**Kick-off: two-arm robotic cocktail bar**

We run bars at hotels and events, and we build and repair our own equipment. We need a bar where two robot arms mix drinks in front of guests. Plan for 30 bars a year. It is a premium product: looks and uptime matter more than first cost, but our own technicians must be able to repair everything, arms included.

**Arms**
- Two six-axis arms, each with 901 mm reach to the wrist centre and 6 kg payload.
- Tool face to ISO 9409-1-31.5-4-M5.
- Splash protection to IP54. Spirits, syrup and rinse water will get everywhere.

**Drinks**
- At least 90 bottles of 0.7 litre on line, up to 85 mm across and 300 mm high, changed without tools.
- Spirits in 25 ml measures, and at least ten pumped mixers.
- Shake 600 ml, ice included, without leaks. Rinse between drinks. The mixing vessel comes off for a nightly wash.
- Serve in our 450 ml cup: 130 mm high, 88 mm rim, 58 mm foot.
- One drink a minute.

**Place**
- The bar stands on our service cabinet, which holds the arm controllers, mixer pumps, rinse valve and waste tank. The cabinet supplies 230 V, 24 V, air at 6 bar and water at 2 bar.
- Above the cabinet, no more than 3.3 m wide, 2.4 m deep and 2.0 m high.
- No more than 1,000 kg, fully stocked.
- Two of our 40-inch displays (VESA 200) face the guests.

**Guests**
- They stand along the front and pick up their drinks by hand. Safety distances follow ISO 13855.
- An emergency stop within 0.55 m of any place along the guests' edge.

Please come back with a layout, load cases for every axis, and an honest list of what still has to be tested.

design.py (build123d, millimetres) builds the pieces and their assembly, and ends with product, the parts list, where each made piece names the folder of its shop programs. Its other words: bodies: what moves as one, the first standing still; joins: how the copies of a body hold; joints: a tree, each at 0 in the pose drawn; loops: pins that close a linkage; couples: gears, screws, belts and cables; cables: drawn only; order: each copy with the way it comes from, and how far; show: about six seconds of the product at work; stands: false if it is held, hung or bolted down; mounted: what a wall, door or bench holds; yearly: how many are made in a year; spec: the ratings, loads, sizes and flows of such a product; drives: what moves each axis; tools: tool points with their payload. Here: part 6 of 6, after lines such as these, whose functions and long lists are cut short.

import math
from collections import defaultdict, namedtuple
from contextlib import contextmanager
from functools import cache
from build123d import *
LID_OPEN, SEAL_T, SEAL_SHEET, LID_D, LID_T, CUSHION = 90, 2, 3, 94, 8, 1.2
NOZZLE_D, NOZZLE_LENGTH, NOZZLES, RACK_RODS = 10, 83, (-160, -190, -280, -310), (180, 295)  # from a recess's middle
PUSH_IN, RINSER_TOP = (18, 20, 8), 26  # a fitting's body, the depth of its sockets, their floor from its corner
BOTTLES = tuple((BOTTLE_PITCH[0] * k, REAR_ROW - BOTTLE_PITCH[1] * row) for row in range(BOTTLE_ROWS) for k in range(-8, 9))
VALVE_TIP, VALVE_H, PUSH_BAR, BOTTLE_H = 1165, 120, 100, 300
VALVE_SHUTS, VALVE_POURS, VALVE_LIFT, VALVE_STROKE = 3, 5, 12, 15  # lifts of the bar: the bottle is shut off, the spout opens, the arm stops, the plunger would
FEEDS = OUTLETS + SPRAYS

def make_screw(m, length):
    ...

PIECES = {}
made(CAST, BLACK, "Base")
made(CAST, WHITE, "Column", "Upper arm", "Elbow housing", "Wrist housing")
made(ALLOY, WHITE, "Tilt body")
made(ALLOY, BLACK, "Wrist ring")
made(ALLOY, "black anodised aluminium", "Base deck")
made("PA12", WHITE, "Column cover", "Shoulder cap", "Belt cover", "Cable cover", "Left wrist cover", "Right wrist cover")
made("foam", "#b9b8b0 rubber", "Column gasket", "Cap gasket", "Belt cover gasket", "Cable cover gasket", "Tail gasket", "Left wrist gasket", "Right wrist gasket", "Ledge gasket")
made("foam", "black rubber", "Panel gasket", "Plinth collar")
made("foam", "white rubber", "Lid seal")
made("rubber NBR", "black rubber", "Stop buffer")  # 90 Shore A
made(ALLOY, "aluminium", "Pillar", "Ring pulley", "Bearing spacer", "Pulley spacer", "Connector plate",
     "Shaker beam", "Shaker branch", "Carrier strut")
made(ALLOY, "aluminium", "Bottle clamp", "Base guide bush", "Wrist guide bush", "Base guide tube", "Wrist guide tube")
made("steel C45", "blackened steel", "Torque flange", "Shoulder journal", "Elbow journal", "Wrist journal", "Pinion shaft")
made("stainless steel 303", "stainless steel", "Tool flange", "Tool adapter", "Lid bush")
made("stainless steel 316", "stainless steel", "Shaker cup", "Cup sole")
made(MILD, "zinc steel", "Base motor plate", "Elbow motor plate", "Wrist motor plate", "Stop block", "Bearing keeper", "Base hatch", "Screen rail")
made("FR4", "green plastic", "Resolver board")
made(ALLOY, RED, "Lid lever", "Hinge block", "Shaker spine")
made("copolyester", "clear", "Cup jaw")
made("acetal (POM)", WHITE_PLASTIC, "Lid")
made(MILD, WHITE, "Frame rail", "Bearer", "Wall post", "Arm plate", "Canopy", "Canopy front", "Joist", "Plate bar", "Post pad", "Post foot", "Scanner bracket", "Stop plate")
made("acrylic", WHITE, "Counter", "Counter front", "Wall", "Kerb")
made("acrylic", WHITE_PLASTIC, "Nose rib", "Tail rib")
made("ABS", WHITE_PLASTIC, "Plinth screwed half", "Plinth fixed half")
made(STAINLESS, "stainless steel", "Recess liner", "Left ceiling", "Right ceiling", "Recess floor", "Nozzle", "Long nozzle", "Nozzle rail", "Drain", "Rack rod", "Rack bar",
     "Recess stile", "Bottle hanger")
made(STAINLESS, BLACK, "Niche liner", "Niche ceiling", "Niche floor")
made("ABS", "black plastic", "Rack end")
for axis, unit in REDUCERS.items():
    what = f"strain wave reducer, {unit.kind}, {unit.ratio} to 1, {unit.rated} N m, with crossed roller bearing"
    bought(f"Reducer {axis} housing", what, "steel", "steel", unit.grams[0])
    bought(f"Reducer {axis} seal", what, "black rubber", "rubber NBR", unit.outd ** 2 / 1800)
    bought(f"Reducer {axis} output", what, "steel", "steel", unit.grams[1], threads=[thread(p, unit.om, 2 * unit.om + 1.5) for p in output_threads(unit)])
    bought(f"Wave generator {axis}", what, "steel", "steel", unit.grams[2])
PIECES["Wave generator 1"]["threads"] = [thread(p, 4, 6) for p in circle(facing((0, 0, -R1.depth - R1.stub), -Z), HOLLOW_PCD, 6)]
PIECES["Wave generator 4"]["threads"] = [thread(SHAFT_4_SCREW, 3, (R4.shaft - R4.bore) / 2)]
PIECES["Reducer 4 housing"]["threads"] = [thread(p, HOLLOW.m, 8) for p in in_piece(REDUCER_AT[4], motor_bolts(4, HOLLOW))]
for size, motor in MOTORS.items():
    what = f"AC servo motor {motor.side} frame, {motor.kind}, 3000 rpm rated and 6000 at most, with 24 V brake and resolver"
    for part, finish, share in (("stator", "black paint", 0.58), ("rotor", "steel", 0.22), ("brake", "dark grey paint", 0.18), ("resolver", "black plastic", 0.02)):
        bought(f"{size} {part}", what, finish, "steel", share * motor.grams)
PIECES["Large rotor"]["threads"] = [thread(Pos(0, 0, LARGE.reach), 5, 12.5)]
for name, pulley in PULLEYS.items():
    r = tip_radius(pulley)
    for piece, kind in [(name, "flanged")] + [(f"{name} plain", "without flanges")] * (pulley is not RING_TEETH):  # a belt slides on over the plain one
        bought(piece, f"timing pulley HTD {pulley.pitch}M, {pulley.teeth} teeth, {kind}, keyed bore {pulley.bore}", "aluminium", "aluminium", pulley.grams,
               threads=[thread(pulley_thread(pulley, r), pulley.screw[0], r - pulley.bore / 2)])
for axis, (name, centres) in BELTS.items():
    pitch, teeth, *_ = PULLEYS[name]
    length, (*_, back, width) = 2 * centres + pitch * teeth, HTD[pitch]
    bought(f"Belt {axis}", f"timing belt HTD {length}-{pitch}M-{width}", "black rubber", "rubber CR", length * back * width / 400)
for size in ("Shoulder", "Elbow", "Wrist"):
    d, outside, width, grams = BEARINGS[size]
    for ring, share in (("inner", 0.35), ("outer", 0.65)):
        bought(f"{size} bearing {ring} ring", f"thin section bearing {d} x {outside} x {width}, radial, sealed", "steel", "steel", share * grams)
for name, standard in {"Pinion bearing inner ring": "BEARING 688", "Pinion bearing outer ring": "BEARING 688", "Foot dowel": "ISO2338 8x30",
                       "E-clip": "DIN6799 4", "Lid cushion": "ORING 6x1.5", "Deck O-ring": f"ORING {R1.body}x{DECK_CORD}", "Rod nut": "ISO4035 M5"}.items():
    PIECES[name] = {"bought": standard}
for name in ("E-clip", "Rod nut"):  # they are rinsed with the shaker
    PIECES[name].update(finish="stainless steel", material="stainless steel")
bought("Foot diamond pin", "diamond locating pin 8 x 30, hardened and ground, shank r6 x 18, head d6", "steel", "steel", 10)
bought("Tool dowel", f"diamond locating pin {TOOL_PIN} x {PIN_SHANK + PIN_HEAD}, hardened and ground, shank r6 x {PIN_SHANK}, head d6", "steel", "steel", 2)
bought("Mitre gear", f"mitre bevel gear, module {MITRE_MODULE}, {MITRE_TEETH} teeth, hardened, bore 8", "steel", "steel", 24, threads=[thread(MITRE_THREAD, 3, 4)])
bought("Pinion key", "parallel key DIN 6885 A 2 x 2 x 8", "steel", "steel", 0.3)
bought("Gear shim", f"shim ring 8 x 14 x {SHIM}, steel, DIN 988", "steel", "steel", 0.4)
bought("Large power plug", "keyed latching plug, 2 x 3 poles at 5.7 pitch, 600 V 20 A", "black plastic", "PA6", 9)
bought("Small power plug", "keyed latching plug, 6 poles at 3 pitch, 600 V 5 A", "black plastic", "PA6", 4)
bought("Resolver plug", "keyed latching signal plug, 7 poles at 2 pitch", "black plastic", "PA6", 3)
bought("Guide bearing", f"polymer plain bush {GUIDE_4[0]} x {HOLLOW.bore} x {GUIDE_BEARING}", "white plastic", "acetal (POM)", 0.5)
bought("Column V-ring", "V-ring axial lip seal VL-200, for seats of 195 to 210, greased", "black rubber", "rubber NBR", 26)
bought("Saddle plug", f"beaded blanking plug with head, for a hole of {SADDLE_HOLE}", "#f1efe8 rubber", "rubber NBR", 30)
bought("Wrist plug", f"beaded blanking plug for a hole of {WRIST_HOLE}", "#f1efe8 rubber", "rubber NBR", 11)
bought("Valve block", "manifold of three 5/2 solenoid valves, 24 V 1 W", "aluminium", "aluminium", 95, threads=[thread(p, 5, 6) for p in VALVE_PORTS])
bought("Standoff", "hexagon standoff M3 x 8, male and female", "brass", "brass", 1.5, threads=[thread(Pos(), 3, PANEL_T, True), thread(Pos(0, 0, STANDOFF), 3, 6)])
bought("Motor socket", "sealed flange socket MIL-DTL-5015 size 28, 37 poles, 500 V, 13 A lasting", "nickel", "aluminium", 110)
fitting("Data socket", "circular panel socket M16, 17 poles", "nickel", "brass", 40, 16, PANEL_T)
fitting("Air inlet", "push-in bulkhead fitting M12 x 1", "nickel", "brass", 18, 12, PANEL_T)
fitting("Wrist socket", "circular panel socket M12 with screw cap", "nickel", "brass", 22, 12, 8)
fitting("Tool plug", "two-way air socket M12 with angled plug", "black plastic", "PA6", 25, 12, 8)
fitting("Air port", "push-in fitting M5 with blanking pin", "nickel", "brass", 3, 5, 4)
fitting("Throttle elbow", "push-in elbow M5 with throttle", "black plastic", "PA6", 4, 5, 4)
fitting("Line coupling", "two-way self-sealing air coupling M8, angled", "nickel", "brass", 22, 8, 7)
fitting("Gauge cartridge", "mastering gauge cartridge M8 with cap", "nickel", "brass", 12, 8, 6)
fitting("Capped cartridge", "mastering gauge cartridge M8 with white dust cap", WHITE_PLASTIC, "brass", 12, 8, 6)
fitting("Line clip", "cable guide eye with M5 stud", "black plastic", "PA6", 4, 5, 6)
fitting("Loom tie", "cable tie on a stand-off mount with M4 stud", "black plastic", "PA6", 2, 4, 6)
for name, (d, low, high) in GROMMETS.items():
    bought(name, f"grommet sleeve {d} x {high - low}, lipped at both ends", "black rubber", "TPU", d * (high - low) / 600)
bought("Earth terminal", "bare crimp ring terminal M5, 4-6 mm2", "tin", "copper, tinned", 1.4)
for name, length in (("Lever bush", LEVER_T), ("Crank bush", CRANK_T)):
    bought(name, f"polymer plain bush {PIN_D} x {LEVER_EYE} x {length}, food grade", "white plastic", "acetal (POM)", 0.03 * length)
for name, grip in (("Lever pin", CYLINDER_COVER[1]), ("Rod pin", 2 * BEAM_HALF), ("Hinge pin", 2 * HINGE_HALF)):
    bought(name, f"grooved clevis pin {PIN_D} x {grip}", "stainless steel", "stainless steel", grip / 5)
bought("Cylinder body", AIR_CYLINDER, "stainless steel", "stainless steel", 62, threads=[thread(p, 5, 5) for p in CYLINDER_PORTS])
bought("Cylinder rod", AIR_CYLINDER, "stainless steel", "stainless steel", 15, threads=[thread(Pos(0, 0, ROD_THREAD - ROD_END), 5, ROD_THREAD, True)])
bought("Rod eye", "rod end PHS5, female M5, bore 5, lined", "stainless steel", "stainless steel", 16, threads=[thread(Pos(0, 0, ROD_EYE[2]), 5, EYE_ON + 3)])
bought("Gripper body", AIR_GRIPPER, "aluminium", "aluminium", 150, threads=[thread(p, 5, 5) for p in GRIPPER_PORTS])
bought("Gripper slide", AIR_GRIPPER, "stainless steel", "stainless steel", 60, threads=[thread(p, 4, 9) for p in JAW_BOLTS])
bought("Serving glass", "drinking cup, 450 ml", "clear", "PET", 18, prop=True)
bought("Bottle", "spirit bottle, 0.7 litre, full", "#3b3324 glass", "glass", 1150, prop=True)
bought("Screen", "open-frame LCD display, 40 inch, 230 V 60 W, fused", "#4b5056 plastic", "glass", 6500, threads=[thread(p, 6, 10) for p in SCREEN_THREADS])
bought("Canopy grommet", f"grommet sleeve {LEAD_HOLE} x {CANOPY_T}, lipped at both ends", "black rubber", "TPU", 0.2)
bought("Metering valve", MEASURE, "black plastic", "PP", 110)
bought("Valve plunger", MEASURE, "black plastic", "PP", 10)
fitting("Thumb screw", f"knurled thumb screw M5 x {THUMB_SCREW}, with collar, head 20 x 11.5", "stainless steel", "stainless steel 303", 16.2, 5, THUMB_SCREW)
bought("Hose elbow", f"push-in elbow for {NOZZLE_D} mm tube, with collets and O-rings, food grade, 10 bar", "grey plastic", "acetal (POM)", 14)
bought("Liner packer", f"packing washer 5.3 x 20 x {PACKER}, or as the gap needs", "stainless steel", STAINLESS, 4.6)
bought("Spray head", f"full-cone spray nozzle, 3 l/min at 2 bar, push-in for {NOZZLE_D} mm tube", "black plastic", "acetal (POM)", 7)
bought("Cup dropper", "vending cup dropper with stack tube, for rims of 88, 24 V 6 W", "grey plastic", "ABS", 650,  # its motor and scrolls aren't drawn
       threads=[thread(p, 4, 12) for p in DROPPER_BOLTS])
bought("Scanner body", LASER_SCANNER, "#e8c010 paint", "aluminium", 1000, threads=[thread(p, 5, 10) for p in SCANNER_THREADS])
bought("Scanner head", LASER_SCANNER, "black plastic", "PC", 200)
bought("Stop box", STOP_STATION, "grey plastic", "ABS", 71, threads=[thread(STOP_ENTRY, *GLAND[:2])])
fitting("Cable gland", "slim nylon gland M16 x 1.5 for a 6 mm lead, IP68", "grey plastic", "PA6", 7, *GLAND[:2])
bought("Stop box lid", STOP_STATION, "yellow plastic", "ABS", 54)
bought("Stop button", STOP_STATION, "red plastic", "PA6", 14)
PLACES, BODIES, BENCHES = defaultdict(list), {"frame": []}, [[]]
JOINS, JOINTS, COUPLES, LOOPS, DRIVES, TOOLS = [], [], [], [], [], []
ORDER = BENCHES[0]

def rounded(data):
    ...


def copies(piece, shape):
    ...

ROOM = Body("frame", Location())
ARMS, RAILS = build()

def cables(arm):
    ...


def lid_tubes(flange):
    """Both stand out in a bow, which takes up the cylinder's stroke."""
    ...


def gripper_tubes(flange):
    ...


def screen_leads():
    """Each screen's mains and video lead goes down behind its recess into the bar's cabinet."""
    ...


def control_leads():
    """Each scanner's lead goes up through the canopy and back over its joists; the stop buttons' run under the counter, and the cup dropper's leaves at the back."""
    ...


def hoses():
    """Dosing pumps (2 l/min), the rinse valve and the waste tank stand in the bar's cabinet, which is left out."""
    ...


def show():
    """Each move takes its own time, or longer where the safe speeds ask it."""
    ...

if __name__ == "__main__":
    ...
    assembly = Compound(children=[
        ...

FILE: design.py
        *copies("Stainless screw M4x16", make_screw(4, 16)),  # Stainless screw M4x16
        *copies("Stainless screw M4x20", make_screw(4, 20)),  # Stainless screw M4x20
        *copies("Stainless screw M4x25", make_screw(4, 25)),  # Stainless screw M4x25
        *copies("Stainless screw M4x30", make_screw(4, 30)),  # Stainless screw M4x30
        *copies("Stainless screw M5x10", make_screw(5, 10)),  # Stainless screw M5x10
        *copies("Stainless screw M5x12", make_screw(5, 12)),  # Stainless screw M5x12
        *copies("Stainless screw M5x14", make_screw(5, 14)),  # Stainless screw M5x14
        *copies("Stainless screw M5x20", make_screw(5, 20)),  # Stainless screw M5x20
        *copies("Stainless screw M6x12", make_screw(6, 12)),  # Stainless screw M6x12
    ])

product = rounded({
    "name": "Two-arm robotic cocktail bar", "yearly": 30, "pieces": PIECES, "bodies": BODIES, "joins": JOINS, "joints": JOINTS, "couples": COUPLES,
    "loops": LOOPS, "drives": DRIVES, "tools": TOOLS, "order": ORDER, "show": show(),
    # Each arm has a controller in a cabinet of its own (230 V, 2 kVA), which is left out, with its fuses and the two-channel stop circuit:
    # the three stop buttons and the four scanners, each on a grey lead, stop both arms, cut their servo drives and drop the brakes.
    # No curtain is ever muted: drinks stand behind both front ones, and the arms stand still while a guest takes one. They start again by
    # themselves only if the inner curtain clears before the outer; anything else needs a reset. ISO 13855, with 0.06 s for the scanner, 0.02
    # for the circuit and 0.15 to brake, asks 1600 x 0.23 + 128 = 496, and 500 at least. The controllers' safely monitored work space keeps
    # arms and tools that far inside the outer front curtain and both end ones; nearer, up under the outermost bottles, they go at a monitored 250 mm/s,
    # for which the end curtains are still too near. Axes 1 to 3 are held to SAFE_SPEEDS everywhere, for the 0.15 s to brake.
    # From each controller:
    #   motor socket: six three-phase servo outputs on a 325 V link, lasting and peak 4.8 and 15 A (axes 1, 2), 2.8 and 8.5 A (3), 1.6 and 5 A (4),
    #     1 and 3 A (5, 6), and 24 V 3 A for the brakes; one orange cable to each motor's power plug, with U, V, W, earth and both brake leads.
    #     The socket's earth goes to the connector plate, whose stud is wired to a stud on the frame.
    #   data socket: 15 V 0.5 A and two RS-422 pairs, by a grey cable to the resolver board, which excites and reads each resolver through a green
    #     screened cable and a plug of its own; 24 V 0.5 A by a second grey cable to the three 1 W valves in the wrist, and on to the spare socket.
    #   air inlet: 6 bar, by the blue tube to the valves; two tubes from the first valve to the tool plug; from there the black line, a
    #     twin-bore hose, to the tool's coupling and the two ends of the lid's cylinder or of the gripper.
    # From the bar's cabinet: 230 V, 60 W for each screen; 24 V 1.5 A for the scanners and the cup dropper.
    "cables": [cable for arm in ARMS for cable in cables(arm)] + lid_tubes(ARMS[0].flange) + gripper_tubes(ARMS[1].flange) + screen_leads() + control_leads() + hoses(),
    "stands": False, "mounted": RAILS,  # the rails are clamped to the bar's cabinet
    "spec": {"grams": 2 * 52000 + 2000 + 660000 + 2 * 6500 + 1900 * len(BOTTLES),  # 52 kg an arm; the tools, the station and a full bottle with its holder are estimated
             "work": [{"drive": "lid cylinder", "by": "fluid", "out": "lid", "travel": LID_OPEN, "newtons": 1500, "rated": 121}],
             "flows": [{"of": "water", "bar": 2, "in": (feed * Pos(0, PUSH_IN[2] + PUSH_IN[1] - 2, PUSH_IN[2])).position, "out": (feed * Pos(0, 0, -length)).position, "bore": bore_}
                       for feed, length, bore_ in ((FEEDS[0], NOZZLE_LENGTH - 2, 6), (FEEDS[-1], NOZZLE_LENGTH + 11, 2))]
             + [{"of": "spirits", "bar": 0.03, "in": (BOTTLES[0][0] + 9, BOTTLES[0][1], VALVE_TIP + 75), "out": (*BOTTLES[0], VALVE_TIP + 2),
                 "open": {"measure 1": VALVE_LIFT}, "shut": {"measure 1": 0}, "bore": 4},
                {"of": "spirits", "bar": 0.03, "in": (*BOTTLES[0], VALVE_TIP + VALVE_H), "out": (BOTTLES[0][0] + 9, BOTTLES[0][1], VALVE_TIP + 75),
                 "open": {"measure 1": 0}, "shut": {"measure 1": VALVE_POURS}, "bore": 4}]}})
